**Kick-off memo: slim single-fork driverless stacker**

Our customer runs assembly plants and tote stores, and repairs its trucks with its own crew. People there still push racks of 600 × 400 mm totes by hand, because the driverless forklifts on offer are too wide and heavy for the aisles. We will build a slim driverless stacker for this work, 300 a year.

What it must do:
- Carry 200 kg, centred 350 mm behind the load's front face. Loads are up to 700 mm long and 600 mm wide.
- Enter racks with a clear opening 340 mm wide and 180 mm high. Racks and stations are open down to the floor.
- Lift loads on to stations 750 mm high; the lift itself may take 8 s.
- Travel at 1.2 m/s, laden, body first.
- Turn round, laden, in a 2.2 m aisle. Width at most 850 mm, height at most 2.0 m.
- Weigh at most 300 kg, for the goods lifts.
- Work an 8 h shift at 48 V, topping up in pauses. The docks have two 20 mm pads, 66 mm apart and 240 mm above the floor, 25 A; docking error is ±15 mm.
- Follow concrete floors with hollows and bumps of 5 mm.
- Dry indoor use, IP20. ISO 3691-4 applies.
- Keep the load up when power fails or one brake fails. One person must be able to free a dead truck and lower its load.
- Let two fitters renew a worn driving tyre on site within an hour, with hand tools and a hoist.

Factory cost should stay under €20,000, tooling included.

We machine, cut, fold, weld, coat and assemble in house. Our regular suppliers cover castings, forgings, extrusions, gears, springs, rubber, moulded and formed plastics, and electronics.

# The design

## What 200 kg does to a slim truck

The load centre lies 553 mm behind the steering axis. Payload and an estimated 35 kg of carriage put 235 × 9.81 = 2,305 N on the lift. The payload also tilts the carriage: 1,962 N × 0.417 m = 818 N m about the lifting point.

I first allow 230 kg for the truck, but the pieces sum to about 256 kg, so I reckon with 456 kg laden.

| Choice | Taken | Alternative | Why it loses |
|---|---|---|---|
| Carrying the load | Two legs under the fork | Counterweight | With wheels under the mast's rear face, the load acts 388 mm behind them and the body's middle 176 mm in front: 441 kg just to balance |
| Driving | One steered wheel | Two fixed driven wheels | Turning about them drags the load wheels sideways; swivelling wheels do not fit the legs |
| Standing | Sprung drive wheel, two castors | Drive wheel and load wheels only | Between wheel centres, support is 22 mm each side of the empty truck's centre of mass, 382 mm high: it starts to lean at about 0.56 m/s² |
| Lifting | Ball screw | Trapezoidal screw | At 35% efficiency it needs 10.5 N m of the 12 N m that motor and gearbox give before losses |
| Covers | Vacuum-formed ABS | Injection moulding | Large moulds would load the cost of 300 sets a year |

## Fitting under the rack

The fork is an inverted channel of 6 mm S355, 300 mm wide, with its top at 155 mm. It closes over two legs whose tops are at 85 mm. The space between them takes a rear scanner whose top is at 120 mm. At the heel, 726 N m gives about 22 MPa in the 300 × 100 mm section.

The legs are solid 80 × 60 mm bars, which strength does not require: 956 N on each load wheel gives 12 MPa at the mast. Their weight holds the rear down. The empty truck's load wheels lift at (2,511 N × 123 mm + 1,420 N × 43 mm) / 382 mm = 968 N of braking. Tubes with 5 mm walls would save 30 kg but lower this to about 600 N, well below the drive's 800 N peak.

## Keeping the drive wheel on the floor

The drive module hangs under a 15 mm carrier that slides on two 30 mm rods. Two springs of 15.5 N/mm, compressed 38 mm, and 25 kg of module and carrier give 2 × 15.5 × 38 + 245 = about 1,420 N, laden or empty. Travel is 14 mm down and 11 mm up, where the force is about 990 and 1,760 N. A bump under drive and load wheels while the castors stand in a hollow takes 10.6 mm upward; 6 mm of travel would fall 4.6 mm short. Downward I add 3 mm of wear, at which the tyre is renewed. At the upper stop the empty truck's castors still carry (2,511 N × 594 mm − 1,760 N × 760 mm) / 717 mm = 215 N.

A 5 mm recess under the deck lets the steering gear rise with 3 mm to spare. The guides, let 7 mm into the carrier, stay 2 mm off the castor shelves.

The castors stand on shims that are peeled until all four frame wheels touch a flat floor.

## What each axis needs and gets

**Traction.** Rolling at 2% and accelerating at 0.7 m/s² takes about 410 N, or 31 N m at the 150 mm wheel. A 750 W servo through a 16:1 hub reducer gives 34 N m rated, 60 N m peak, and 1.47 m/s. The motor's end sweeps a radius of 143 mm, inside the base plate's opening of 145 mm radius.

**Steering.** Scrubbing a 50 mm tyre takes about 0.8 × 1,760 × 0.050 / 4 = 18 N m. A 400 W servo through 35:1 and 24:120 teeth gives 190 N m and 103°/s. The torque is far more than needed; the ratio suits the speed. A crossed-roller ring takes the 168 N m tilt of the peak driving force.

**Lift.** The screw has a 10 mm lead. A 750 W servo through 5:1 and a 1:1 belt gives 6 kN and 100 mm/s. The belt lets the motor hang beside the screw, within the body. A pair of angular-contact bearings at the top keeps the screw in tension. The ball nut alone would let the carriage fall if it lost its balls, so a catch nut sits on top of it, 20 mm long, and runs in the screw's groove without load until then. It costs 20 mm of lift.

Four rollers, 195 mm apart in height, take the tilt in two mast channels: 818 / 0.195 / 2 = 2.1 kN each. The carriage rests on the nut through a rocker that tilts both ways, so roller play puts little moment on the nut. If the fork lands on something, the nut runs on for up to 12.9 mm and a switch stops it.

Holding the load takes 2,305 × 0.010 / 2π = 3.7 N m. An 8 N m spring-applied brake sits directly on the screw, so a broken belt does not drop the load. The motor has a second brake.

## Pieces for 300 trucks a year

| Family | Material | Process and what it asks |
|---|---|---|
| Frame, post | S235, S355 | Laser-cut plate and sawn stock, a recess milled in the deck, welded; seats faced afterwards |
| Carriage, fork | S355 | Laser, bend, weld |
| Drive carrier | S355 | Laser outline, milled seats |
| Cheeks, module plate, bearing housings | Aluminium 6061-T6 | Milled; bores and spigots locate the drives |
| Ring gear, steering pinion | 42CrMo4 | Turned, hobbed, hardened |
| Wheels | Polyurethane on S235 | Turned hubs with grooves that key the moulded tyre |
| Shell, cap | ABS, 4 mm | Vacuum formed with draft, routed |
| Hood, lower band, head housing | DC01, 2 mm | Laser, bend |
| Charging contacts | Copper, nickel plated | Laser, countersunk |

Motors, reducers, bearings, ball screw, brakes, scanners, lidar, battery and most electronics are bought. All three axes use the same servo drive, so the crew stocks one.

## Cables through a turning wheel

Steering is limited to ±180°, so no slip ring is needed. Seven cables are tied to a saddle over the tyre, rise through the ring and hang from an eye above. Over 1.1 m of free length they twist 180 / 1.1 = 164° per metre. Fork cables run in an energy chain behind a pleated cover.

## Building it, and getting back in

Weld and coat the frame, carriage and post. Fit wheels and drive carrier, then bolt up the bench-built drive module. Lower the carriage with its screw into the mast from above, and close it with the crosshead and lift drive. Electronics, head and covers follow.

Shell and cap hang on keyholes and two screws each. For a new tyre, the hood comes off and the truck hangs by two eye bolts in the crosshead; with the cables untied and unplugged, four M6 screws release wheel, motor and brake downward while the steering gear stays. Before anyone reaches under the truck, it must be set on four stands, under base plate and legs. We supply them with the trucks, 250 mm high, so that the 195 mm high wheel unit slides out below.

## Verdict against the brief

| Target | Verdict |
|---|---|
| 200 kg at 350 mm, loads 700 × 600 mm | To be tested; lift and fork have reserve, and the fork is 700 mm long behind its heel bars |
| 340 × 180 mm opening | Met: 300 × 155 mm |
| 750 mm within 8 s | Met: reaches 835 mm; 595 mm takes 6 s plus ramps |
| 1.2 m/s | Met: 1.47 m/s |
| 2.2 m aisle | Met: 1.92 m circle about the load axle |
| 850 mm wide, 2.0 m high | Met: 749 mm, 1,736 mm |
| 300 kg | Met by estimate: 256 kg; weigh the first truck |
| 8 h shift | To be tested: 1,680 Wh / 8 h = 210 W, and the 24 V side alone can draw 202 W, so it depends on top-ups, at 25 A × 48 V = 1.2 kW; how long they must last is to be worked out from the customer's driving and lifting |
| Docks | Position met: 56 mm contacts, 66 mm apart, at 241 mm; half a pad, docking error and height take 10 + 15 + 1 = 26 mm of their 28 mm half-width; heating at 25 A to be tested |
| 5 mm floor faults | Not shown yet: a bump under drive and load wheels with the castors in a hollow takes 5 + 5 + 10 × 43 / 717 = 10.6 mm of the 11 mm up; the reverse, with 3 mm of tyre wear, takes 13.6 mm of the 14 mm down. The tolerances in height must be added up; if they exceed the 0.4 mm left, the stops must move apart. Before release, it must be tested on such paired faults |
| IP20, ISO 3691-4 | To be tested; the stop circuit's performance levels must also be calculated |
| Load stays up | Screw brake met: 8 against 3.7 N m; motor brake to be tested |
| Freeing a dead truck | To be tested: 24 V at a service socket releases the brakes; a hexagon winds the screw |
| Tyre within an hour | To be tested |
| €20,000 | Not costed; formed covers, welded plate and bought drives serve it, but suppliers' prices, our hours and tooling have yet to be added up |

Trade-offs and open points:
- Four rigid frame wheels can rock on a bad floor. Sideways stability with a full load raised and one wheel in a 5 mm hollow has to be worked out.
- A laden stop at 1.7 m/s² needs 775 N from a wheel carrying 1,420 N, a friction of 0.55, or 0.78 at the end of its downward travel, where it carries 990 N. Dusty floors will lengthen it. Before delivery, we measure the laden stop on the dustiest floor and set the scanners' fields to it, which may cost speed in tight aisles.
- With the empty fork raised, the load wheels lift at about 770 N, under the drive's peak. Speed is then held to 0.3 m/s, but that doesn't limit the force: the drive's torque must also be held under 770 × 0.075 = 57.8 N m, a limit that isn't set yet.
- Screw and thrust bearings are a single load path; only the ball nut is backed, by the catch nut. At the drive's peak of 8 kN, the core of the screw's M20 × 1 thread bears 8,000 / 277 = 29 MPa, which is little for steel. The makers' ratings of ball nut, catch nut and thrust bearings, which I don't have yet, must be checked against the same 8 kN before release.
- The wheel brake cannot be released without 24 V, so we supply a portable 24 V source for the service socket with the trucks.

design.py (build123d, millimetres) builds the pieces and their assembly, and ends with product, the parts list, where each made piece names the folder of its shop programs. Its other words: bodies: what moves as one, the first standing still; joins: how the copies of a body hold; joints: a tree, each at 0 in the pose drawn; stops: copies that meet at the end of a range; couples: gears, screws, belts and cables; rolls: how it runs on the floor; springs: their two ends; cables: drawn only; order: each copy with the way it comes from, and how far; show: about six seconds of the product at work; along: threaded on before the wire is fixed; slings: cloth or cord fast to two bodies; carries: the load of its use; yearly: how many are made in a year; spec: the ratings, loads, sizes and flows of such a product; drives: what moves each axis; tools: tool points with their payload; unit: two parts of one bought reducer or screw. Part 1 of 5:

FILE: design.py
import functools
import math

from build123d import *


# ---------------------------------------------------------------- sizes: skin
# The origin is on the floor under the steering axis; +x points to the fork.
NOSE_X, NOSE_R, NOSE_ANGLE = -146, 1520, 9  # bowed front of the body in plan
CORNER_R, SIDE_DRAFT = 105, 3
COVER_T = 4  # ABS, after forming
SEAM = 2
SHELL_Z, SHELL_REAR = 287, 104
FLARE, FLARE_Z = 12, (300, 352)  # the shell's hem swells to lap the lower band
LEAN_Z, LEAN = 880, 5  # shell and cap lean in above this height
CHIN_Z, CHIN_HALF = 905, 170  # the cap comes down in front, between the corner lamps
LAMP_TOP, LAMP_HALF = 1006, 268
SHOULDER = [(-84, CHIN_Z), (-58, 952), (-36, 1026), (SHELL_REAR + 20, 1062)]  # the shell's top edge, from the side
NOTCH = [(SHELL_REAR + 20, 956), (22, 916), (33, 626), (SHELL_REAR + 20, 548)]
TRIM_R = 14
CAP_REAR, CAP_EDGE_R = 100, 16
BROW, BROW_SLOPE = (-86, 1108), 33  # the cap's front slope, which the console continues
ROOF, ROOF_SLOPE = (72, 1172), 15
CONSOLE_HALF, CONSOLE_RIDGE, CONSOLE_BACK, CONSOLE_STEP, CONSOLE_R, CONSOLE_BLEND = 128, 178, 28, 7, 12, 3
SCREEN_AT, SCREEN_WINDOW = 74, (138, 192)  # up the slope from the brow; panel cut-out of a 7 inch screen
STOP_X, STOP_Z, PANEL_HOLE = -17, 1104, 22.5  # IEC 60947-5-1 panel hole
LENS_PROUD, LENS_T, LENS_LAP, LENS_ANGLE, LAMP_Z = 2, 2, 7, 48, 966
LENS_BACK = COVER_T + 0.1 + LENS_T
LENS_OUTLINE = [(-18.5, 906), (-80, 980.5), (-105, 1005), (-174, 1005), (-162.5, 952), (-137.5, 906)]  # seen along the lamp's beam


def sin(a):
    return math.sin(math.radians(a))


def cos(a):
    return math.cos(math.radians(a))


def tan(a):
    return math.tan(math.radians(a))


def plan_points(out, rear, nose=NOSE_X, radius=NOSE_R, corner=CORNER_R, flat=0):
    """Half of the plan outline, out mm outside the body's: nose, end of the bow, start, middle and end of the corner, rear end."""
    a, b = NOSE_ANGLE, 90 - SIDE_DRAFT
    bow = Vector(nose + radius - (radius + out) * cos(a), (radius + out) * sin(a))
    start = bow + Vector(sin(a), cos(a)) * flat
    centre = start + Vector(cos(a), -sin(a)) * (corner + out)
    middle, end = (centre + Vector(-cos(t), sin(t)) * (corner + out) for t in ((a + b) / 2, b))
    return Vector(nose - out, 0), bow, start, middle, end, Vector(rear, end.Y + (rear - end.X) * tan(SIDE_DRAFT))


def plan(out, rear, **sizes):
    """The plan outline as a face, closed straight across the rear."""
    nose, bow, start, middle, end, last = plan_points(out, rear, **sizes)
    near = lambda p: Vector(p.X, -p.Y)
    edges = [Edge.make_three_point_arc(near(bow), nose, bow), Edge.make_line(last, near(last))]
    for side in (lambda p: p, near):
        edges += [Edge.make_three_point_arc(side(start), side(middle), side(end)), Edge.make_line(side(end), side(last))]
        if sizes.get("flat"):
            edges.append(Edge.make_line(side(bow), side(start)))
    return Face(Wire(edges))


def skin_out(z):
    """How far the skin stands outside the plan outline at a height."""
    if z > LEAN_Z:
        return -(z - LEAN_Z) * tan(LEAN)
    return FLARE * min(max((FLARE_Z[1] - z) / (FLARE_Z[1] - FLARE_Z[0]), 0), 1)


def side_y(x, z, inset=0):
    """Half width of the skin on its flat side."""
    return plan_points(skin_out(z) - inset, x)[-1].Y


def skin(inset, heights, rear):
    """The body's outer form, or a form inset mm inside it, lofted through its plan at the heights where it turns."""
    return Solid.make_loft([Pos(0, 0, z) * plan(skin_out(z) - inset, rear).outer_wire() for z in heights], ruled=True)


def outline(points, radii=0):
    """A closed polygon as a face; radii rounds all corners, or those of a dict {index: radius}."""
    face = Face(Wire.make_polygon(points))
    for k, r in (radii.items() if isinstance(radii, dict) else [(k, radii) for k in range(len(points)) if radii]):
        face = face.fillet_2d(r, [face.vertices().sort_by_distance(points[k])[0]])
    return face if face.normal_at().Z > 0 else -face


def across(face, half=500):
    """A side-view outline (x, z) drawn out across the truck."""
    return Solid.extrude(Plane.XZ.offset(-half) * face, (0, -2 * half, 0))


def lengthwise(face, x0, x1):
    """A front-view outline (y, z) drawn out along the truck."""
    return Solid.extrude(Plane.YZ.offset(x0) * face, (x1 - x0, 0, 0))


def shell_cuts():
    """What the router takes off the formed shell, from the side: above the shoulder, and the notch."""
    above = outline([(-250, CHIN_Z), *SHOULDER, (SHOULDER[-1][0], 1300), (-250, 1300)], {1: TRIM_R, 2: 4 * TRIM_R, 3: TRIM_R / 2})
    return above, outline(NOTCH, {1: TRIM_R, 2: TRIM_R})


def make_shell():
    heights = (SHELL_Z, *FLARE_Z, LEAN_Z, 1100)
    with BuildPart() as shell:
        add(skin(0, heights, SHELL_REAR))
        add(skin(COVER_T, (SHELL_Z - 5, *heights[1:-1], 1105), SHELL_REAR + 5), mode=Mode.SUBTRACT)
        for cut in shell_cuts():
            add(across(cut), mode=Mode.SUBTRACT)
    return shell.part


def brow_plane(lift=0):
    """The console's slope: x runs up it, z out of it."""
    return Plane((BROW[0], 0, BROW[1]), x_dir=(cos(BROW_SLOPE), 0, sin(BROW_SLOPE)), z_dir=(-sin(BROW_SLOPE), 0, cos(BROW_SLOPE))).offset(lift)


@functools.cache
def cap_form(inset, bottom, rear):
    """The cap as a solid: the leaning skin under brow and roof, with rounded edges, and the console on it."""
    roof = Plane((ROOF[0], 0, ROOF[1]), z_dir=(-sin(ROOF_SLOPE), 0, cos(ROOF_SLOPE))).offset(-inset)
    with BuildPart() as hood:
        add(Solid.extrude_taper(Pos(0, 0, bottom) * plan(skin_out(LEAN_Z) + (LEAN_Z - bottom) * tan(LEAN) - inset, rear + 60), (0, 0, 1260 - bottom), LEAN))
        split(bisect_by=brow_plane(-inset), keep=Keep.BOTTOM)
        split(bisect_by=roof, keep=Keep.BOTTOM)
        fillet(hood.edges().filter_by(GeomType.LINE).filter_by(Axis.Y).filter_by_position(Axis.X, -100, 0), 60 - inset)
        fillet([e for e in hood.edges() if e.bounding_box().min.Z > 1050 and e.center().X < rear + 20 and (abs(e.center().Y) > 200 or e.center().X < NOSE_X + 35)], CAP_EDGE_R - inset)
    face = brow_plane(CONSOLE_STEP - inset)
    ridge = brow_plane(CONSOLE_STEP).from_local_coords((CONSOLE_RIDGE, 0, 0))
    with BuildPart() as console:
        with BuildSketch(Plane.XY.offset(1050)):
            with Locations((BROW[0] - 36 + inset, 0)):
                Rectangle(400, 2 * (CONSOLE_HALF + 14 - inset), align=(Align.MIN, Align.CENTER))
        extrude(amount=200, taper=8)
        split(bisect_by=face, keep=Keep.BOTTOM)
        split(bisect_by=Plane(ridge, z_dir=(sin(CONSOLE_BACK), 0, cos(CONSOLE_BACK))).offset(-inset), keep=Keep.BOTTOM)
        fillet([e for e in console.edges() if e.center().Z > 1051 and e.center().X < 250], CONSOLE_R - inset)
    with BuildPart() as form:
        add(hood.part)
        add(console.part)
        fillet(form.edges(Select.NEW), CONSOLE_BLEND + inset)
        split(bisect_by=Plane.YZ.offset(rear), keep=Keep.BOTTOM)
    return form.part


def cap_cuts():
    """What the router takes off the formed cap: under its side edge (x, z), and beside the chin (y, z)."""
    (x0, z0), (x1, z1) = SHOULDER[2:]
    side = outline([(-92, 850), (-92, LAMP_TOP), (x0 - 8, LAMP_TOP), (x0 - 3, z0 + SEAM), (x1, z1 + SEAM), (x1, 850)], {1: 6, 3: TRIM_R / 2 + SEAM})
    front = outline([(CHIN_HALF - 30, CHIN_Z - 30), (400, CHIN_Z - 30), (400, LAMP_TOP), (LAMP_HALF, LAMP_TOP)], {3: TRIM_R})
    return side, front


def stop_plane(side):
    """The cap's outer face at a stop button; side is -1 or 1."""
    return Plane((STOP_X, side * side_y(STOP_X, STOP_Z), STOP_Z), x_dir=(cos(SIDE_DRAFT), side * sin(SIDE_DRAFT), 0),
        z_dir=(-sin(SIDE_DRAFT) * cos(LEAN), side * cos(SIDE_DRAFT) * cos(LEAN), sin(LEAN)))


def make_cap():
    side, front = cap_cuts()
    with BuildPart() as cap:
        add(cap_form(0, CHIN_Z + SEAM, CAP_REAR))
        add(cap_form(COVER_T, CHIN_Z - 10, CAP_REAR + 10), mode=Mode.SUBTRACT)
        add(across(side), mode=Mode.SUBTRACT)
        for chin in (lengthwise(front, -200, -80), lengthwise(front, -200, -80).mirror(Plane.XZ)):
            add(chin, mode=Mode.SUBTRACT)
        with BuildSketch(brow_plane(CONSOLE_STEP)):
            with Locations((SCREEN_AT, 0)):
                RectangleRounded(*SCREEN_WINDOW, 6)
        extrude(amount=10, both=True, mode=Mode.SUBTRACT)
        with Locations(stop_plane(-1), stop_plane(1)):
            Cylinder(PANEL_HOLE / 2, 20, mode=Mode.SUBTRACT)
    return cap.part


def lamp_seat(side):
    """Where the LED module sits behind a lens; z points into the body."""
    middle = plan_points(skin_out(LAMP_Z) - COVER_T - 7, 0)[3]
    return Plane((middle.X, side * middle.Y, LAMP_Z), z_dir=(cos(LENS_ANGLE), -side * sin(LENS_ANGLE), 0))


def lens_skin(inset):
    return Solid.extrude_taper(Pos(0, 0, LEAN_Z) * plan(-inset, 60 + inset), (0, 0, 180), LEAN)


def lens_prism(grow, draft=0.6):
    """The lens's outline, drawn out along the lamp's beam with draft."""
    face = outline(LENS_OUTLINE, {0: 4, 1: 80, 2: TRIM_R + 1, 3: 5, 4: TRIM_R + 1, 5: TRIM_R + 1})
    across_beam = Plane((0, 0, 0), x_dir=(-sin(LENS_ANGLE), -cos(LENS_ANGLE), 0), z_dir=-lamp_seat(1).z_dir).offset(190)
    return across_beam * Solid.extrude_taper(Face(face.outer_wire().offset_2d(grow)) if grow else face, (0, 0, 110), draft)


def lens_hollow():
    return lens_skin(LENS_T - LENS_PROUD) & lens_prism(-LENS_T)


def lens(side):
    """A corner lamp's lens: it fills the gap between shell and chin, and its flange laps both from inside."""
    with BuildPart() as part:
        add(lens_skin(-LENS_PROUD) & lens_prism(0))
        add(lens_skin(LENS_BACK - LENS_T) & lens_prism(LENS_LAP, 0.05))
        add(lens_skin(LENS_BACK) + lens_hollow(), mode=Mode.SUBTRACT)
        add(lamp_collar() & lens_skin(LENS_T / 2 - LENS_PROUD))
        if side < 0:
            mirror(about=Plane.XZ, mode=Mode.REPLACE)
    return part.part


def lamp_collar():
    """The ring inside the lens that the LED module is glued to."""
    seat = lamp_seat(1).reverse()
    return seat * (Solid.make_cone(10, 10.3, 16) - Solid.make_cone(8.6, 8.3, 16))


def make_lens_left():
    return lens(-1)


def make_lens_right():
    return lens(1)


# ---------------------------------------------------------------- sizes: frame
CLEARANCE, BASE_T, PLATE_T, WALL_T = 25, 15, 12, 8  # 25 mm under the base
BASE_TOP = CLEARANCE + BASE_T
ROLLED = dict(radius=1500, flat=4)  # the plan as rolled steel, with a short flat between two radii
BAY_R, BAY_HALF, BAY_FRONT, BAY_REAR = 145, 152, -136, 153  # the drive module swings inside these
GUARD_SCREWS = [(y, z) for y in (-156, 156) for z in (125, 213)]
DECK_Z, DECK_HALF, DECK_REAR, DECK_FRONT = 235, 210, 158, [(92, 60), (45, 150)]
FRONT_TIE = [(NOSE_X, 90), (BAY_FRONT, BAY_HALF + WALL_T), (-100, BAY_HALF + WALL_T), (-100, 126), (NOSE_X + PLATE_T, 92)]
DECK_TOP = DECK_Z + PLATE_T
MAST_X, MAST_HALF, MAST_TOP = 100, 215, 1090
CHANNEL = (65, 30, 6)  # mast profile for 52.5 mm combined rollers
MAST_REAR, MAST_MID = MAST_X + CHANNEL[0], MAST_X + CHANNEL[0] / 2
SCREW_X = MAST_X + 36  # the ball screw stands back from the welded bulkhead: its nut runs 12 mm clear, the rocker 8 mm
TIE_TOP, GUSSET_REACH, GUSSET_SNIPE = 107, 90, 28
LEAD_HOLE, TIE_LEAD, WALL_LEAD = 16, (-40, 58), (70, 170)  # the way of the rear scanner's cable
BULKHEAD_T, BULKHEAD_TOP = 6, 1171
BULKHEAD_X = MAST_X - BULKHEAD_T
BELT_GATE, WELD_GAP = (63, MAST_TOP - 20), 5  # the bulkhead's opening for crosshead and belt; the room left for the weldment to stray
# The legs are solid: their weight keeps the load wheels of the empty truck down under the brake's 533 N and the drive's 800 N.
LEG_W, LEG_H, LEG_Y, LEG_END, LEG_SLOT = 80, 60, 100, 800, 61.8
LEG_TOP = CLEARANCE + LEG_H
WHEELBASE, LOAD_WHEEL, LOAD_HUB, AXLE_D, CENTRE_HOLE = 760, (80, 54), 60, 17, 2.5
CLIP_GROOVE = (16.2, 1.1, LEG_W / 2 + 0.5)  # DIN 471: diameter, width, and its place from the middle
AXLE_SPACER = 3.7  # leaves the wheel 0.4 mm of play in its slot
# The castors are rigid; their shims are peeled until both stand on a flat floor with the load wheels.
CASTOR_AT, CASTOR_Z, CASTOR_D, CASTOR_TRAIL, CASTOR_STEM, CASTOR_SHIM = (15, 245), 86, 63, 28, 35, (50, 5)
SHELF_Z = CASTOR_Z + CASTOR_SHIM[1]
SHELF_TOP = SHELF_Z + WALL_T
SCANNER_AT, SCANNER_TURN, SCANNER_EAR, REAR_SCANNER_X = (-62, 266), 124, 48, 240
FLANK_WINDOW, FLANK_WINDOW_AT = (88, 24), (270, 150)  # each front scanner looks back through the bulkhead, along its side of the fork
SKIRT_OUT, SKIRT_T, SKIRT_TOP, EDGE_DEPTH, EDGE_TOP = 14, 4, 115, 24, 83
EDGE_LEAD_AT, EDGE_LEAD_HOLE = (78, 60), 10
BAND_OUT, BAND_TOP, BAND_FLANGE_Z, SHEET_T = 6, 297, 190, 2
SCAN_SLOT_TOP, SCAN_SLOT_ENDS = 162, (68, 165)  # the scanners' slot over the skirt runs from this x on the side to this y in front
BAND_SCREWS = [(y, z) for y in (-316, 316) for z in (205, 275)]
CHARGER, CHARGER_Z, CONTACT, CONTACT_Y = (170, 80, 22), DECK_Z + PLATE_T / 2, (56, 56, 4), 33
CHARGER_SCREW_Y, CONTACT_SCREWS, TERMINAL_RISE, SLEEVE_D = 74, [(-18, 18), (18, -18)], 17, 12
STRIP_Y, STRIP_Z, STRIP_HEIGHT, STRIP_FRONT, KEY_X, KEY_RISE, SOCKET_RISE = 317, 758, 416, 10, 66, 130, 94
STRIP_SCREWS = [(y, STRIP_Z + z) for y in (-299, 299) for z in (-190, 190)]
BLOCK, BLOCK_SCREW_IN, BLOCK_Z = (36, 3, 12), 13, (390, 1005, 1085, 1133)  # glued inside the shell, the upper two inside the cap
STUD_SHOULDER, STUD_HEAD, KEYHOLE_RISE = 7, 11, 10  # each cover hangs in two keyholes by shoulder screws in its upper blocks
STUD_LENGTH = BULKHEAD_T + 1  # the shoulder is longer than the coated plate is thick

# ---------------------------------------------------------------- sizes: drive suspension, all
# The drive module hangs under a carrier that slides on two rods. Two springs of 15 N/mm and the module's weight press the wheel down with 1420 N,
# whatever the load: 990 N at the end of the droop, which covers a worn tyre in a hollow with the castors on bumps, and 1760 N at the bump stop.
DROOP, BUMP = 14, 11
GEAR_ROOM = (248, 5)  # recess under the deck, into which the steering pinion's end screw rises: diameter and depth
CARRIER_Z, CARRIER_T, CARRIER_BORE, CARRIER_SEAT = 231, 15, 130, (180, 1)  # the ring gear's seat: diameter and depth
CARRIER_TOP = CARRIER_Z + CARRIER_T
CARRIER_WAIST, ARM_HALF, ARM_ROOT, DOG_WING, CLAMP_HOLE = (88, 52), 40, 140, 16, (20, 128)
ROD_D, ROD_Y, ROD_SEAT, ROD_THREAD = 30, 202, (34, 1), 36  # the seat is spot-faced on the welded frame
ROD_Z, ROD_TOP = SHELF_TOP - ROD_SEAT[1], CARRIER_TOP + BUMP
GUIDE, GUIDE_FLANGE, GUIDE_PCD, GUIDE_STEP = (45, 123), (74, 10), 60, 7  # flanged linear bearing: body and length
SPRING_WIRE, SPRING_D, SPRING_COILS, SPRING_FREE, SPRING_FITTED = 5.5, 52, 6, 104, 66
SPRING_CAP, SPRING_CAP_FLANGE, SPRING_CAP_FLOOR, SPRING_CAP_BORE = 39, (54, 6), 12, 20

# ---------------------------------------------------------------- sizes: drive module, all
WHEEL_D, WHEEL_W, RIM_D, HUB_D, RIM_PCD = 150, 50, 130, 92, 106
AXLE_Z = WHEEL_D / 2
TYRE_GROOVE, RIM_GROOVE_Z, HUB_GROOVE_Z = (5, 2.5), 12, 8  # width and depth of the grooves that key the tyres
RIM_KEYS = (18, 5.5, 3)  # count, diameter and depth of the blind holes that drive the tyre
CHEEK_Y, CHEEK_T, CHEEK_HALF, CHEEK_R = 32, 12, 55, 52
CHEEK_SCREW_X, CHEEK_DOWEL_X, CHEEK_EAR, SPINDLE_PCD, SPINDLE_PILOT = 69, 28, (76, 14), 57, 44
MODULE_Z, MODULE_T = 185, 12
MODULE_TOP = MODULE_Z + MODULE_T
MODULE_BORE, MODULE_PILOT_H, RING_STEP, GEARBOX_RECESS, ENCODER_SPIGOT, SPIGOT_DEPTH, CHEEK_POCKET = 62, 5, 2, (61, 7), 20, 3.5, 6
DOWEL_PRESS, DOWEL_SLIP, DOWEL_SLOT, SPINDLE_COUNTERBORE, CHEEK_GATE, SADDLE_W = 4.99, 5.05, (8, 11), (10, 3), (40, 31), 56
ENCODER_FACE, ENCODER_HUB, ENCODER_HUB_Z, SET_SCREW_Z, SENSE_GAP = 10, 14, 7, 15.5, 2
# crossed-roller ring RU124G: both rings have ten counterbored holes for M5, from opposite sides
RING_BORE, RING_D, RING_H, RING_SHOULDERS, RING_COUNTERBORE = 80, 165, 22, (114, 134), (9.5, 5.4)
INNER_PCD, OUTER_PCD, RING_SCREWS = 97, 148, 10
RING_PILOT, RING_Z = RING_BORE - 0.03, MODULE_TOP + RING_STEP
GEAR_MODULE, RING_TEETH, PINION_TEETH, ENCODER_TEETH, BACKLASH = 1.5, 120, 24, 20, 0.1
GEAR_Z, GEAR_FACE, PINION_FACE = RING_Z + 2, 18, 20
PINION_X = GEAR_MODULE * (RING_TEETH + PINION_TEETH) / 2
ENCODER_ANGLE, ENCODER_R, ENCODER_PCD = 42, GEAR_MODULE * (RING_TEETH + ENCODER_TEETH) / 2, 30
# A pin on the module meets a dog in the carrier and pushes it to the end of its slot, so that the steering stops at 185 degrees either way.
STOP_ANGLE, STOP_R, STOP_SLEEVE, DOG_R, DOG_D, DOG_TRAVEL = -45, 133, 13, 136, 12, 25
DOG_PLAY = 1.2  # between washer and collar, so that the dog slides on a plate as thick as it is rolled
TRACTION_RATIO, STEER_RATIO, LIFT_RATIO = 16, 35, 5
# flange, spigot, bolt circle, screw, shaft, shaft length, key
FRAME_80, FRAME_60 = (80, 70, 90, 5, 19, 35, 6), (60, 50, 70, 4, 14, 30, 5)
TRACTION_MOTOR_L, STEER_MOTOR_L, LIFT_MOTOR_L, MOTOR_FLANGE_T = 96, 89, 135, 8
STEER_GEARBOX_L, STEER_SPIGOT, STEER_PCD, STEER_SHAFT = 74, 40, 52, (14, 5, 5, 28)  # shaft: diameter, key, shoulder, end

# ---------------------------------------------------------------- sizes: lift and fork
STROKE, LEAD, SCREW_D = 680, 10, 25
CATCH_NUT = 20  # length; it sits on the ball nut and holds the carriage if the balls are lost
FORK_W, FORK_H, FORK_TOP, FORK_L, FORK_T, FORK_TAPER = 300, 100, 155, 720, 6, 240
NOSE_INSET, FORK_EYE_Y, FORK_EYE_Z, FORK_LEAD = 22, 110, 125, (35, 135)
CARRIAGE_X, CARRIAGE_T, CARRIAGE_HALF, CARRIAGE_TOP = MAST_REAR + 3, 15, 181, 319
HEEL_X = CARRIAGE_X + CARRIAGE_T
HEEL_BAR, HEEL_BAR_Y, HEEL_BAR_Z = (20, 30), 130, (163, 270)  # the load stands against these, clear of the pleats and the rear lamp
LOAD_EYE = (92, 264)
ROLLER_D, ROLLER_STUD, ROLLER_Z, ROLLER_PLATE_Z = 52.5, 30, (150, 345), (122, 398)
BRACKET_T, BRACKET_FRONT, NUT_D, NUT_PCD, NUT_L, NUT_FLANGE, NUT_FLATS = 15, 107, 40, 51, 64, (62, 10), 48  # DIN 69051 form B nut
BRACKET_Z = CARRIAGE_TOP - BRACKET_T
# The carriage only rests on the nut, through a rocker that tilts both ways. When the fork lands, the nut runs on alone and the slack switch stops it.
ROCKER, ROCKER_LAND, ROCKER_BORE, NUT_PLAY, BRACKET_LEAD = (56, 88, 12), (4, 0.5), 40.5, 2, (152, 100)  # the play is the nut's float each way under the bracket
NUT_Z = BRACKET_Z - ROCKER[2]
ROCKER_KEYS, KEY_SHOULDER, KEY_WASHER = [(-16, 32), (16, -32)], (8, 30), (8.4, 16, 1.6)  # ISO 7379 shoulder screws
LIFT_OFF = KEY_SHOULDER[1] - ROCKER_LAND[1] - BRACKET_T - KEY_WASHER[2]
SLACK_SWITCH, SLACK_PROUD, SLACK_GAP = (SCREW_X + 16, 36), 1, 1.2  # its face stands out of the bracket, over a relief in the rocker
CROSSHEAD_T, CROSSHEAD_HALF, LUG_T, LUG_PROUD = 20, 240, 14.5, 1  # the lugs stand proud of the channels and are faced after welding
EYE_BOLT_Y = 190  # two M10 holes in the crosshead take eye bolts for hoisting the truck
CROSSHEAD_TOP = MAST_TOP + CROSSHEAD_T
LUG_SCREWS = [(MAST_MID + x, y) for x in (-15, 15) for y in (-228, 228)]
HOUSING, HOUSING_SCREWS, THRUST_Z = (56, 100, 30), [(x, y) for x in (-18, 18) for y in (-38, 38)], MAST_TOP - 24
FOOT_BLOCK, FOOT_SCREW_Y = (46, 98, 14), 38
THRUST_PROUD = THRUST_Z + 2 * 14 - MAST_TOP
THRUST_SEAT, FOOT_SEAT = (47, 39), 35.02  # seat and the bore under it; the foot's bore
SETTING = 1.5  # crosshead, foot housing and lift gearbox shift so far each way under their washers
BELT_CENTRES, PULLEY_TEETH, BELT_PITCH, BELT_W, PULLEY_Z = 90, 30, 5, 15, CROSSHEAD_TOP + 2  # HTD 5M
LIFT_X, LIFT_GEARBOX_L, LIFT_SPIGOT, LIFT_PCD, LIFT_SHAFT = SCREW_X - BELT_CENTRES, 90, 80, 100, (20, 6, 4, 40)
SCREW_BRAKE, SCREW_BRAKE_PCD, SCREW_BRAKE_SEAT, SCREW_BRAKE_HUB = (102, 38), 90, 32, (25, 20)  # seat: the steel under its screws' heads
BRIDGE_HALF, BRIDGE_T, BRIDGE_BORE, BRIDGE_SCREW_Y, BRIDGE_Z = 53, 8, 32, 42, CROSSHEAD_TOP + 25
BRAKE_COVER_X, BRAKE_COVER_SCREW_Y = SCREW_X + BRIDGE_HALF + SHEET_T, 32
HUB_CLIP, CRANK_FLATS, CRANK_HOLE = (14.3, 1.1), 12, 22  # DIN 471 groove; the screw ends in a hexagon for a socket wrench
# Two buffers at each end take the drive's 8 kN in 6 mm; no metal meets within 12 mm.
BUFFER, STOP_PAD = (40, 20), (50, 10)
LOWER_BUFFER, UPPER_BUFFER = (HEEL_X + STOP_PAD[0] / 2, LEG_Y), (MAST_MID, CARRIAGE_HALF - PLATE_T - STOP_PAD[0] / 2)
END_SWITCH_Y, WIRE_Y, CHAIN_Y, CHAIN_X, CHAIN_Z = -62, -86, (60, 130), 118, 690
WIRE_SCREWS = [(12, y) for y in (-26, 26)]
STRAP_W, STRAP_Z, STRAP_WEB, STRAP_SCREWS, WIRE_END_H = 24, 280, -12, [(x, -26) for x in (-6, 6)], 22  # from the draw wire's axis
ANCHOR_SCREWS = [(CHAIN_Y[0], CHAIN_Z - z) for z in (8, 20)]
CHAIN_END_SCREWS = [(CHAIN_X, CHAIN_Y[1] + y) for y in (-14, 14)]
PLEATS, PLEAT_PITCH, PLEAT_X, PLEAT_HALF, PLEAT_SCREW_Y = 26, 30, (173, 190), (181, 198), (-155, 0, 155)
FABRIC_T, PLEAT_SCREW_Z = 0.5, CROSSHEAD_TOP + 7  # at full lift each pleat still has almost 4 mm
HOOD_SIDE_Z, HOOD_TOP, HOOD_FLAT, HOOD_SCREW_Y, HOOD_FRONT = 1150, 1185, 135, 205, MAST_X + 3

# ---------------------------------------------------------------- sizes: post and head
POST, POST_WALL, POST_R, POST_X, POST_Y, HEAD_Z = 40, 4, 6, 127, 95, 1548
FOOT_SCREWS = [(0, -31), (-11, 36), (26, 36)]  # from the tube's axis, outward
POST_HOLE, POST_HOLE_Z = 24, (1140, 1500)
HEAD_T, HEAD_FRONT, HOUSING_FRONT, HOUSING_Z = 6, -10, 50, 1450
HEAD_TOP, HEAD_HALF, HEAD_REAR = HEAD_Z + HEAD_T, POST_Y + POST / 2, POST_X + POST / 2
HEAD_SCREW_Z = (1472, 1528)
HOUSING_HALF = HEAD_HALF + 0.3  # inside its walls, which slip over the welded post when both are coated
BULKHEAD_HOLE, BULKHEAD_HOLES = 28, [(-POST_Y, POST_HOLE_Z[0]), (POST_Y, POST_HOLE_Z[0]), (WIRE_Y, MAST_TOP - 30),
    (CHAIN_Y[0], CHAIN_Z + 50)]  # cable ways
LIDAR_HOLE, HOUSING_HOLE, HOUSING_HOLES, BEACON_LEAD_Z = 20, 13, [(86, 41), (POST_X, 0)], HEAD_Z - 14  # cable ways
LIDAR, LIDAR_X, LIDAR_Z, DRUM = (106, 60), 50, 1612, (70, 64)
LEVEL_Z, LEVEL_T, LEVEL_FEET, LIDAR_PLUG_X = 1585, 4, [(34, 0), (82, -35), (82, 35)], 68
LIDAR_SCREWS = [(y, z) for y in (-35, 35) for z in (12, 48)]
BEACON_X, BEACON_D, BEACON_H, BEACON_SCREWS = 14, 62, 92, [(14, -19), (14, 19)]
AERIAL_AT, AERIAL_H = (120, 100), 96
CAMERA, CAMERA_AT, CAMERA_TILT, CAMERA_SCREWS = (84, 100, 58), (6, 1381), 24, [(0, 0), (18, -18)]
CAMERA_BRACKET_X, YOKE_X, YOKE_REACH, YOKE_SCREW_Y, SPOT, STAY_T = 62, (5, 87), (70, 24), 15, (44, 60), 3
FLOOR_SCREWS = [(YOKE_X[1], y) for y in (-YOKE_SCREW_Y, YOKE_SCREW_Y)] + [(CAMERA_BRACKET_X, y) for y in (-32, 32)]
ZONE_LAMP_Z = 1393

# ---------------------------------------------------------------- sizes: electrics, all
TRAY_X, TRAY_HALF, TRAY_H, TRAY_T = (46, 90), 172, 84, 3
TRAY_SCREWS = [(x, y) for x in (57, 79) for y in (-196, 196)]
# The battery is a flat pack against the bulkhead, which leaves the room over the steering axis to the drive module's cables.
BATTERY, BATTERY_Z, BATTERY_EAR_T, BATTERY_SOCKETS = (90, 500, 250), DECK_TOP + TRAY_H, 3, (170, 200)
BATTERY_SCREWS = [(y, z) for y in (-264, 264) for z in (40, 210)]
HANGER_EYE, HANGER_HOLE, HANGER_W = (-70, -62, 930), 50, 70
HANGER_SCREWS = [(HANGER_EYE[1] - 18, HANGER_EYE[2] + z) for z in (-22, 22)]
PANEL_X, PANEL_HALF, PANEL_Z, PANEL_T = 72, 235, (609, 1045), 3
PANEL_SCREWS = [(y, z) for y in (-258, 258) for z in (690, 990)]
# on the electronics plate: width, height, depth; then y and z of each copy
UNITS = {
    "drive": ((80, 120, 34), [(-180, 700), (-92, 700), (-4, 700)]),
    "converter": ((90, 130, 40), [(92, 705)]),
    "contactor": ((50, 56, 60), [(190, 752), (190, 666)]),
    "fuse": ((36, 32, 35), [(196, 826)]),
    "computer": ((130, 110, 55), [(-152, 970)]),
    "safety": ((110, 70, 70), [(-152, 845)]),
    "radio": ((110, 54, 32), [(152, 998)]),
    "minus": ((48, 36, 26), [(49, 817)]),
    "branch fuse": ((36, 36, 28), [(96, 817)]),
    "precharge": ((40, 36, 45), [(140, 817)]),
    "brake relay": ((30, 36, 70), [(-72, 815), (-36, 815), (0, 815)]),  # traction brake, lift motor's brake, screw brake
}
WALL_UNITS = {"speaker": ((56, 36, 30), [(-260, 250)]), "chopper": ((60, 70, 35), [(260, 250)])}  # likewise, on the bulkhead
RESISTOR, RESISTOR_AT, RESISTOR_SCREW_PITCH = (40, 105, 20), (66, 172), 93  # on the right bay wall, which cools it
UNIT_EAR = 7
BOARD, BOARD_AT, BOARD_HOLES, STANDOFF_H = (140, 90, 1.6), (153, 906), [(x, y) for x in (-65, 65) for y in (-40, 40)], 12
# 24 V in, five fused outlets and the control plug below; the lamps above
BOARD_PLUGS = {"supply": (-54, -30), "computer": (-37, -30), "safety": (-23, -30), "radio": (-9, -30), "drive": (5, -30), "brake relay": (19, -30),
    "control": (46, -30), "left lamp": (-39, 33), "right lamp": (-9, 33), "beacon": (21, 33), "floor lamps": (46, 33)}

# ---------------------------------------------------------------- shared features
X, Y, Z = Vector(1, 0, 0), Vector(0, 1, 0), Vector(0, 0, 1)
UP, DOWN = (Align.CENTER, Align.CENTER, Align.MIN), (Align.CENTER, Align.CENTER, Align.MAX)
PITCH = {3: 0.5, 4: 0.7, 5: 0.8, 6: 1, 8: 1.25, 10: 1.5, 12: 1.75}
CLEAR = {3: 3.4, 4: 4.5, 5: 5.5, 6: 6.6, 8: 9, 12: 13}
INSERT = (7, 9, 7.5)  # moulded-in M5 insert: across, long, depth of its thread
CLINCH = {4: (5.4, 7.9, 2), 5: (6.4, 8.7, 2)}  # self-clinching nuts: hole, body, height
SIDES = (-1, 1)


def facing(point, way, x_dir=None):
    """A place whose z points the given way."""
    return Plane(Vector(point), z_dir=way, x_dir=x_dir or (Y if abs(Vector(way).X) > 0.9 else X - Vector(way) * Vector(way).X)).location


def polar(radius, angle):
    return radius * cos(angle), radius * sin(angle)


def bolt_circle(pcd, count, start=0):
    return [polar(pcd / 2, start + 360 * k / count) for k in range(count)]


def on(points, z):
    """Places at a height, facing up."""
    return [Pos(x, y, z) for x, y in points]


def under(points, z):
    """Places at a height, facing down."""
    return [facing((x, y, z), -Z) for x, y in points]


def drill(places, d, depth):
    with Locations(*places):
        Cylinder(d / 2, depth, align=DOWN, mode=Mode.SUBTRACT)


def tap_blind(places, d, depth):
    """A thread, and the core hole that runs on under it."""
    drill(places, d, depth)
    drill(places, round(d - PITCH[d] + 0.001, 1), depth + 1.6 * PITCH[d])


def countersink(places, d, depth):
    """A clearance hole for an ISO 10642 screw."""
    drill(places, CLEAR[d], depth)
    with Locations(*places):
        Cone(CLEAR[d] / 2, 1.12 * d, 1.12 * d - CLEAR[d] / 2, align=DOWN, mode=Mode.SUBTRACT)


def section(points):
    """A lathe section from (diameter, z) points."""
    return Plane.XZ * outline([(d / 2, z) for d, z in points])


def block(x, y, z, mode=Mode.ADD):
    """A box between (from, to) pairs."""
    with Locations((sum(x) / 2, sum(y) / 2, sum(z) / 2)):
        Box(abs(x[1] - x[0]), abs(y[1] - y[0]), abs(z[1] - z[0]), mode=mode)


def both_sides(points):
    """A half outline (u, v) with its mirror image in v."""
    return [*points, *((u, -v) for u, v in reversed(points))]


def flange(a, b, t, r, shape):
    """A square bend along the edge a to b of a sheet on z = 0, and its flange; shape: a height, or a face of (along the edge, height)."""
    a, b = Vector(a), Vector(b)
    way, length = (b - a).normalized(), (b - a).length
    out = Vector(way.Y, -way.X)
    if not isinstance(shape, Face):
        shape = outline([(0, r + t), (length, r + t), (length, shape), (0, shape)], {2: 3, 3: 3})
    bend = Solid.revolve(Face(Wire.make_polygon([a, b, b + Z * t, a + Z * t])), 90, Axis(a + Z * (r + t), -way))
    return bend.fuse(Solid.extrude(Plane(a + out * r, x_dir=way, z_dir=out) * shape, out * t))


def hat(half, height, foot, t):
    """A top-hat section (across, up) whose feet lie on 0."""
    outer, inner = [(half + foot, t), (half, t), (half, height)], [(half - t, height - t), (half - t, 0), (half + foot, 0)]
    mirrored = lambda points: [(-u, v) for u, v in reversed(points)]
    return outline([*outer, *mirrored(outer), *mirrored(inner), *inner], {1: t, 2: 2 * t, 3: 2 * t, 4: t, 7: 2 * t, 8: t, 9: t, 10: 2 * t})


def gear(teeth):
    """An involute spur gear's outline, 20 degrees, with a tooth on +x."""
    m, pitch = GEAR_MODULE, GEAR_MODULE * teeth / 2
    base, root, tip = pitch * cos(20), pitch - 1.25 * m, pitch + m
    involute = lambda r: math.degrees(math.tan(a := math.acos(min(base / r, 1))) - a)
    half = lambda r: math.degrees((math.pi * m - BACKLASH) / 4 / pitch) + involute(pitch) - involute(r)
    low, edges = max(base, root + 0.3 * m), []
    foot = half(low) + math.degrees(0.25 * m / root)
    for k in range(teeth):
        at = lambda r, a: polar(r, 360 * k / teeth + a)
        for s in SIDES:
            edges += [Edge.make_line(at(root, s * foot), at(low, s * half(low))),
                Edge.make_three_point_arc(*(at(r, s * half(r)) for r in (low, (low + tip) / 2, tip)))]
        edges += [Edge.make_three_point_arc(at(tip, -half(tip)), at(tip, 0), at(tip, half(tip))), Edge.make_line(at(root, foot), at(root, 360 / teeth - foot))]
    face = Face(Wire(edges))
    return face if face.normal_at().Z > 0 else -face


# ---------------------------------------------------------------- frame
def make_base_plate():
    with BuildPart() as plate:
        with BuildSketch(Plane.XY.offset(CLEARANCE)):
            add(plan(SKIRT_OUT, MAST_X + SHEET_T, **ROLLED))
            add(outline(both_sides([(0, MAST_HALF + 8), (MAST_REAR, MAST_HALF + 8)]), {1: 6, 2: 6}))
            add(outline(both_sides([(x, LEG_Y - LEG_W / 2) for x in (MAST_X, REAR_SCANNER_X + 40)]), {1: 6, 2: 6}))  # carries the rear scanner
            Circle(BAY_R, mode=Mode.SUBTRACT)
            with Locations(*[(CASTOR_AT[0], s * CASTOR_AT[1]) for s in SIDES]):
                Circle(CASTOR_TRAIL + CASTOR_D / 2 + 7, mode=Mode.SUBTRACT)
        extrude(amount=BASE_T)
        drill(on([(REAR_SCANNER_X, s * SCANNER_EAR) for s in SIDES], BASE_TOP), 5, BASE_T)
    return plate.part


def resistor_screws():
    return [(RESISTOR_AT[0], RESISTOR_AT[1] + s * RESISTOR_SCREW_PITCH / 2) for s in SIDES]


def make_bay_wall():
    """The drive carrier's arm passes through its notch, whose floor is the suspension's lower stop."""
    gate, floor = ARM_HALF + WELD_GAP, CARRIER_Z - DROOP
    with BuildPart() as wall:
        extrude(outline([(BAY_FRONT, BASE_TOP), (BAY_REAR, BASE_TOP), (BAY_REAR, DECK_Z), (gate, DECK_Z), (gate, floor), (-gate, floor), (-gate, DECK_Z),
            (BAY_FRONT, DECK_Z)], {4: 4, 5: 4}), WALL_T)
        tap_blind([facing((BAY_REAR, z, WALL_T / 2), X) for y, z in GUARD_SCREWS if y > 0], 4, 9)
        drill(on([WALL_LEAD], WALL_T), LEAD_HOLE, WALL_T)
        drill(on(resistor_screws(), WALL_T), 4, WALL_T)
    return wall.part


def make_bay_guard():
    """Shuts the steering gear off when the fork is up, and comes off for greasing"""
    with BuildPart() as guard:
        extrude(outline([(y, z) for z, y in both_sides([(z, BAY_HALF + WALL_T + 3) for z in (TIE_TOP + 2, DECK_Z - 2)])], 3), SHEET_T, Z)
        drill(on(GUARD_SCREWS, SHEET_T), CLEAR[4], SHEET_T)
    return guard.part


def make_leg_tie():
    half = MAST_HALF - CHANNEL[1]
    with BuildPart() as tie:
        block((BAY_REAR, MAST_REAR), (-half, half), (BASE_TOP, TIE_TOP))
        drill([facing((MAST_REAR, *TIE_LEAD), X)], LEAD_HOLE, PLATE_T)
    return tie.part


def make_leg_gusset():
    """Level with the leg's top, it leads the leg's moment from the tie into the bay wall"""
    x, y = BAY_REAR, BAY_HALF
    with BuildPart() as gusset:
        with BuildSketch():
            add(outline([(x, y - GUSSET_REACH), (x, y - GUSSET_SNIPE), (x - GUSSET_SNIPE, y), (x - GUSSET_REACH, y), (x - GUSSET_REACH, y - 14),
                (x - 14, y - GUSSET_REACH)]))
            Circle(BAY_R + 3, mode=Mode.SUBTRACT)
        extrude(amount=PLATE_T / 2, both=True)
    return gusset.part


def make_deck():
    """Bridges the bay behind the drive carrier; it bears the battery tray and the ball screw's foot"""
    tongue = BAY_HALF + WALL_T
    side = [*DECK_FRONT, (DECK_FRONT[1][0], DECK_HALF), (BULKHEAD_X, DECK_HALF), (BULKHEAD_X, tongue), (DECK_REAR, tongue)]
    with BuildPart() as deck:
        extrude(Pos(0, 0, DECK_Z) * outline(both_sides(side), {0: 20, 11: 20, 2: 4, 9: 4}), PLATE_T)
        drill(on(TRAY_SCREWS + [(SCREW_X, s * FOOT_SCREW_Y) for s in SIDES], DECK_TOP), 6, PLATE_T)
        drill(under([(0, 0)], DECK_Z), *GEAR_ROOM)
    return deck.part


def make_front_tie():
    """Joins the bay walls in front of the drive carrier, and bears the charging block"""
    half = len(FRONT_TIE) - 1
    with BuildPart() as tie:
        extrude(Pos(0, 0, DECK_Z) * outline(both_sides(FRONT_TIE), {half: 12, half + 1: 12}), PLATE_T)
        drill([facing((NOSE_X, s * CHARGER_SCREW_Y, CHARGER_Z), -X) for s in SIDES], 5, PLATE_T)
    return tie.part


def block_places():
    """The cover blocks, each flat on the inside of the skin; their z is the screw's axis."""
    return [Pos(BULKHEAD_X, s * side_y(BULKHEAD_X, z, COVER_T), z) * Rot(s * LEAN * (z > LEAN_Z), 0, 0) * facing((0, -s * BLOCK_SCREW_IN, 0), X,
        Y * s) for z in BLOCK_Z for s in SIDES]


def screwed_blocks():
    return block_places()[:2] + block_places()[4:6]


def hung_blocks():
    return block_places()[2:4] + block_places()[6:]


def make_bulkhead():
    half = lambda z: math.floor(side_y(BULKHEAD_X, z, COVER_T + 2))
    tongue, rear = BAY_HALF + WALL_T + 0.2, lambda points: [facing((MAST_X, y, z), X) for y, z in points]
    skirt = round(side_y(BULKHEAD_X, LEAN_Z) + SKIRT_OUT + SKIRT_T)
    side = [(tongue, DECK_TOP + 0.2), (tongue, BASE_TOP), (skirt, BASE_TOP), (skirt, SKIRT_TOP), (half(LEAN_Z), SKIRT_TOP), (half(LEAN_Z), LEAN_Z),
        (half(BULKHEAD_TOP), BULKHEAD_TOP), (BELT_GATE[0], BULKHEAD_TOP), BELT_GATE]
    with BuildPart() as wall:
        with BuildSketch(Plane.YZ.offset(BULKHEAD_X)):
            add(outline([*side, *((-y, z) for y, z in reversed(side))], {3: 4, 14: 4, 6: CAP_EDGE_R, 11: CAP_EDGE_R, 8: 6, 9: 6}))
            with Locations(*BULKHEAD_HOLES):
                Circle(BULKHEAD_HOLE / 2, mode=Mode.SUBTRACT)
            with Locations(*[(s * FLANK_WINDOW_AT[0], FLANK_WINDOW_AT[1]) for s in SIDES]):
                RectangleRounded(*FLANK_WINDOW, 4, mode=Mode.SUBTRACT)
            with Locations(*[(p.position.Y, p.position.Z) for p in hung_blocks()]):
                with Locations((0, KEYHOLE_RISE)):
                    Circle(STUD_HEAD / 2 + 0.5, mode=Mode.SUBTRACT)
                with Locations((0, KEYHOLE_RISE / 2)):
                    SlotOverall(KEYHOLE_RISE + STUD_SHOULDER, STUD_SHOULDER + 0.6, rotation=90, mode=Mode.SUBTRACT)
        extrude(amount=BULKHEAD_T)
        drill(rear(ANCHOR_SCREWS + ears(WALL_UNITS)), 4, BULKHEAD_T)
        drill(rear(STRIP_SCREWS + PANEL_SCREWS + HANGER_SCREWS), 5, BULKHEAD_T)
        drill(rear([(y, BATTERY_Z + z) for y, z in BATTERY_SCREWS]), 6, BULKHEAD_T)
        drill(rear(BAND_SCREWS + [(p.position.Y, p.position.Z) for p in screwed_blocks()]), CLEAR[5], BULKHEAD_T)
        drill(rear([(END_SWITCH_Y, CARRIAGE_TOP - BRACKET_T / 2 + z) for z in (0, STROKE)]), 12, BULKHEAD_T)
    return wall.part


def make_mast_channel():
    w, h, t = CHANNEL
    with BuildPart() as channel:
        block((-w / 2, w / 2), (0, h), (0, MAST_TOP - LUG_PROUD - BASE_TOP))
        block((t - w / 2, w / 2 - t), (t, h), (0, MAST_TOP - LUG_PROUD - BASE_TOP), Mode.SUBTRACT)
    return channel.part


def make_mast_lug():
    with BuildPart() as lug:
        extrude(outline([(-29, MAST_HALF), (29, MAST_HALF), (29, CROSSHEAD_HALF), (-29, CROSSHEAD_HALF)], {2: 6, 3: 6}), LUG_T)
        drill(on([(x - MAST_MID, y) for x, y in LUG_SCREWS if y > 0], LUG_T), 8, LUG_T)
    return lug.part


def make_leg():
    with BuildPart() as leg:
        block((MAST_REAR, LEG_END), (-LEG_W / 2, LEG_W / 2), (-LEG_H / 2, LEG_H / 2))
        extrude(leg_slot(), LEG_H, both=True, mode=Mode.SUBTRACT)
        drill([facing((WHEELBASE, LEG_W / 2, LOAD_WHEEL[0] / 2 - CLEARANCE - LEG_H / 2), Y)], AXLE_D, LEG_W)
        tap_blind([Pos(LOWER_BUFFER[0], 0, LEG_H / 2)], 8, 14)
    return leg.part


def leg_slot():
    """The load wheel's opening in the leg's end."""
    return outline(both_sides([(x, LEG_SLOT / 2) for x in (WHEELBASE - LOAD_WHEEL[0] / 2 - 12, LEG_END + 24)]), {0: 11, 3: 11})


def scanner_place(side):
    return Pos(SCANNER_AT[0], side * SCANNER_AT[1], SHELF_TOP) * Rot(0, 0, side * SCANNER_TURN)


def scanner_screws():
    return [tuple((scanner_place(1) * Pos(0, s * SCANNER_EAR)).position)[:2] for s in SIDES]


def make_castor_shelf():
    """Bears a castor, a scanner and a guide rod; the rod and its screw each have a spot face."""
    with BuildPart() as shelf:
        with BuildSketch():
            add(plan(0, BULKHEAD_X, **ROLLED))
            add(outline([(-200, BAY_HALF + WALL_T), (200, BAY_HALF + WALL_T), (200, 325), (-200, 325)]), mode=Mode.INTERSECT)
        extrude(amount=WALL_T / 2, both=True)
        drill(on([CASTOR_AT, (0, ROD_Y)], WALL_T / 2), CLEAR[12], WALL_T)
        drill(on([(0, ROD_Y)], WALL_T / 2) + under([(0, ROD_Y)], -WALL_T / 2), *ROD_SEAT)
        drill(on(scanner_screws(), WALL_T / 2), 5, WALL_T)
    return shelf.part


def rolled_strip(outer, inner, rear):
    """The face between two plan outlines."""
    return plan(outer, rear, **ROLLED) - plan(inner, rear + 5, **ROLLED)


def squared_ends(out, rear):
    """What lies behind the square-cut ends of a rolled strip."""
    end = plan_points(out, rear, **ROLLED)[-1]
    return outline(both_sides([(end.X + 60 * tan(SIDE_DRAFT), end.Y - 60), (end.X - 60 * tan(SIDE_DRAFT), end.Y + 60), (rear + 60, end.Y + 60)]))


def edge_lead():
    """Where the contact edge's lead comes in through the skirt; z points into the body."""
    x, z = EDGE_LEAD_AT
    return facing((x, -plan_points(SKIRT_OUT, x, **ROLLED)[-1].Y, z), (sin(SIDE_DRAFT), cos(SIDE_DRAFT), 0))


def make_skirt():
    with BuildPart() as skirt:
        with BuildSketch(Plane.XY.offset(CLEARANCE)):
            add(rolled_strip(SKIRT_OUT + SKIRT_T, SKIRT_OUT, MAST_X))
            add(squared_ends(SKIRT_OUT, BULKHEAD_X), mode=Mode.SUBTRACT)
        extrude(amount=SKIRT_TOP - CLEARANCE)
        drill([edge_lead() * Pos(0, 0, 1)], EDGE_LEAD_HOLE, SKIRT_T + 2)
    return skirt.part


# ---------------------------------------------------------------- drive suspension
def carrier_screws():
    return bolt_circle(OUTER_PCD, RING_SCREWS, 180 / RING_SCREWS)


def guide_screws():
    return [(x, s * ROD_Y + y) for s in SIDES for x, y in bolt_circle(GUIDE_PCD, 4, 45)]


def clamp_holes():
    return [(a * CLAMP_HOLE[0], b * CLAMP_HOLE[1]) for a in SIDES for b in SIDES]


def dog_place():
    """The middle of the stop dog's slot, in plan; y runs along the slot."""
    return Rot(0, 0, STOP_ANGLE + 180) * Pos(DOG_R, 0)


def guide_steps():
    """Where the arms' ends are faced for the guides' flanges."""
    return [Pos(0, s * (ROD_Y + 10)) * outline(both_sides([(e * (ARM_HALF + 10), GUIDE_FLANGE[0] / 2 + 12) for e in SIDES]), 9) for s in SIDES]

def make_drive_carrier():
    """The ring gear is screwed under its middle, a guide under each arm; a wing holds the stop dog, and four holes hold it on the mill."""
    side = [CARRIER_WAIST, (ARM_HALF, ARM_ROOT), (ARM_HALF, ROD_Y + ARM_HALF)]
    with BuildPart() as carrier:
        with BuildSketch(Plane.XY.offset(CARRIER_Z)):
            add(outline(both_sides([*side, *((-x, y) for x, y in reversed(side))]), 20))
            with Locations(dog_place()):
                with Locations((DOG_WING, 0)):
                    RectangleRounded(DOG_R - CARRIER_BORE / 2 + DOG_WING, 2 * (DOG_TRAVEL + DOG_WING), DOG_WING, align=(Align.MAX, Align.CENTER))
                SlotOverall(2 * DOG_TRAVEL + DOG_D, DOG_D + 0.4, rotation=90, mode=Mode.SUBTRACT)
            Circle(CARRIER_BORE / 2, mode=Mode.SUBTRACT)
            with Locations(*[(0, s * ROD_Y) for s in SIDES]):
                Circle(ROD_D / 2 + 1.5, mode=Mode.SUBTRACT)
        extrude(amount=CARRIER_T)
        drill(under([(0, 0)], CARRIER_Z), *CARRIER_SEAT)
        extrude([Pos(0, 0, CARRIER_Z) * step for step in guide_steps()], GUIDE_STEP, mode=Mode.SUBTRACT)
        drill(on(carrier_screws() + clamp_holes(), CARRIER_TOP), CLEAR[6], CARRIER_T)
        drill(on(guide_screws(), CARRIER_TOP), 6, CARRIER_T)
    return carrier.part


def make_guide_rod():
    """Ground shafting, h6; it fits either way up."""
    half = (ROD_TOP - ROD_Z) / 2
    with BuildPart() as rod:
        revolve(section(both_sides([(0, half), (ROD_D - 2, half), (ROD_D, half - 1)])), Axis.Z)
        tap_blind(on([(0, 0)], half) + under([(0, 0)], -half), 12, ROD_THREAD)
    return rod.part


def make_drive_spring():
    with BuildPart() as spring:
        add(ring(SPRING_D - 2 * SPRING_WIRE, SPRING_D, SPRING_FITTED))
    return spring.part


def make_spring_cap():
    """Stands on the guide rod, inside the spring, and its foot is the upper stop. Its screw is long enough to draw the preload on."""
    seat, (d, t) = SPRING_FITTED - BUMP, SPRING_CAP_FLANGE
    with BuildPart() as cap:
        revolve(section([(0, 0), (SPRING_CAP - 1, 0), (SPRING_CAP, 0.5), (SPRING_CAP, seat), (d, seat), (d, seat + t - 1), (d - 2, seat + t), (0, seat + t)]), Axis.Z)
        drill([Pos(0, 0, seat + t)], SPRING_CAP_BORE, seat + t - SPRING_CAP_FLOOR)
        drill([Pos(0, 0, seat + t)], CLEAR[12], seat + t)
    return cap.part


# ---------------------------------------------------------------- load wheels
def tyre_groove(d, z):
    """A groove that keys a tyre sideways, as section points from the wheel's side inward."""
    width, depth = TYRE_GROOVE
    return [(d, z + width / 2), (d - 2 * depth, z + width / 2), (d - 2 * depth, z - width / 2), (d, z - width / 2)]


def make_load_hub():
    w = LOAD_WHEEL[1] / 2
    half = [(35, w - 12), (39.98, w - 12), (39.98, w - 0.5), (41, w), (LOAD_HUB, w), *tyre_groove(LOAD_HUB, HUB_GROOVE_Z)]  # seats for two 6203 bearings
    with BuildPart() as hub:
        revolve(section(both_sides(half)), Axis.Z)
    return hub.part


def tyre(hub, bore, d, width):
    """Polyurethane of 93 Shore A, moulded on to its blasted and primed steel hub, whose keys it fills."""
    core = bore / 2 - RIM_KEYS[2] - 3
    with BuildPart() as ring:
        revolve(Plane.XZ * outline(both_sides([(core, width / 2), (d / 2, width / 2)]), {1: 4, 2: 4}), Axis.Z)
        add(hub, mode=Mode.SUBTRACT)
    return ring.part


def make_load_tyre():
    return tyre(make_load_hub(), LOAD_HUB, *LOAD_WHEEL)


def make_load_axle():
    d, (groove, width, w) = AXLE_D - 0.02, CLIP_GROOVE
    half = [(0, w + 3.9), (d - 1, w + 3.9), (d, w + 3.4), (d, w + width), (groove, w + width), (groove, w), (d, w)]
    with BuildPart() as axle:
        revolve(section(both_sides(half)), Axis.Z)
        with Locations((0, 0, w + 3.9)):
            Cone(0, CENTRE_HOLE * tan(30), CENTRE_HOLE, align=DOWN, mode=Mode.SUBTRACT)
    return axle.part


def make_axle_spacer():
    with BuildPart() as spacer:
        revolve(section([(17.5, 0), (22, 0), (22, AXLE_SPACER), (17.5, AXLE_SPACER)]), Axis.Z)
    return spacer.part


# ---------------------------------------------------------------- drive module
def make_wheel_rim():
    """It is screwed on, and comes off, from the brake's side. Two grooves hold the tyre sideways, and a ring of blind holes drives it."""
    w, (count, d, depth) = WHEEL_W / 2, RIM_KEYS
    keys = [Rot(0, 0, 360 * (k + 0.5) / count) * facing((RIM_D / 2, 0, 0), X) for k in range(count)]
    with BuildPart() as rim:
        revolve(section(both_sides([(HUB_D, w - 1), (HUB_D + 2, w), (RIM_D, w), *tyre_groove(RIM_D, RIM_GROOVE_Z)])), Axis.Z)
        drill(keys, d, depth)
        with Locations(*keys), Locations((0, 0, -depth)):
            Cone(0, d / 2, 0.3 * d, align=DOWN, mode=Mode.SUBTRACT)
        countersink(on(bolt_circle(RIM_PCD, 6), w), 5, WHEEL_W)
    return rim.part


def make_drive_tyre():
    return tyre(make_wheel_rim(), RIM_D, WHEEL_D, WHEEL_W)


def cheek_outline():
    """The cheek about the wheel's axis, with a gate at the top for the cables, and two ears."""
    top, (ear, thick) = MODULE_Z - AXLE_Z, CHEEK_EAR
    side = [(CHEEK_GATE[0] / 2, top - CHEEK_GATE[1]), (CHEEK_GATE[0] / 2, top), (ear, top), (ear, top - thick), (CHEEK_HALF, top - thick),
        (CHEEK_HALF, top - 30), (CHEEK_R, 0), (CHEEK_R, -CHEEK_R)]
    return outline([*side, *((-x, y) for x, y in reversed(side))], {0: 10, 15: 10, 4: 8.5, 11: 8.5, 7: CHEEK_R - 2, 8: CHEEK_R - 2})


def cheek_pockets():
    return [Pos(s * 36, 66) * outline(both_sides([(-10, 16), (10, 16)]), 6) for s in SIDES]
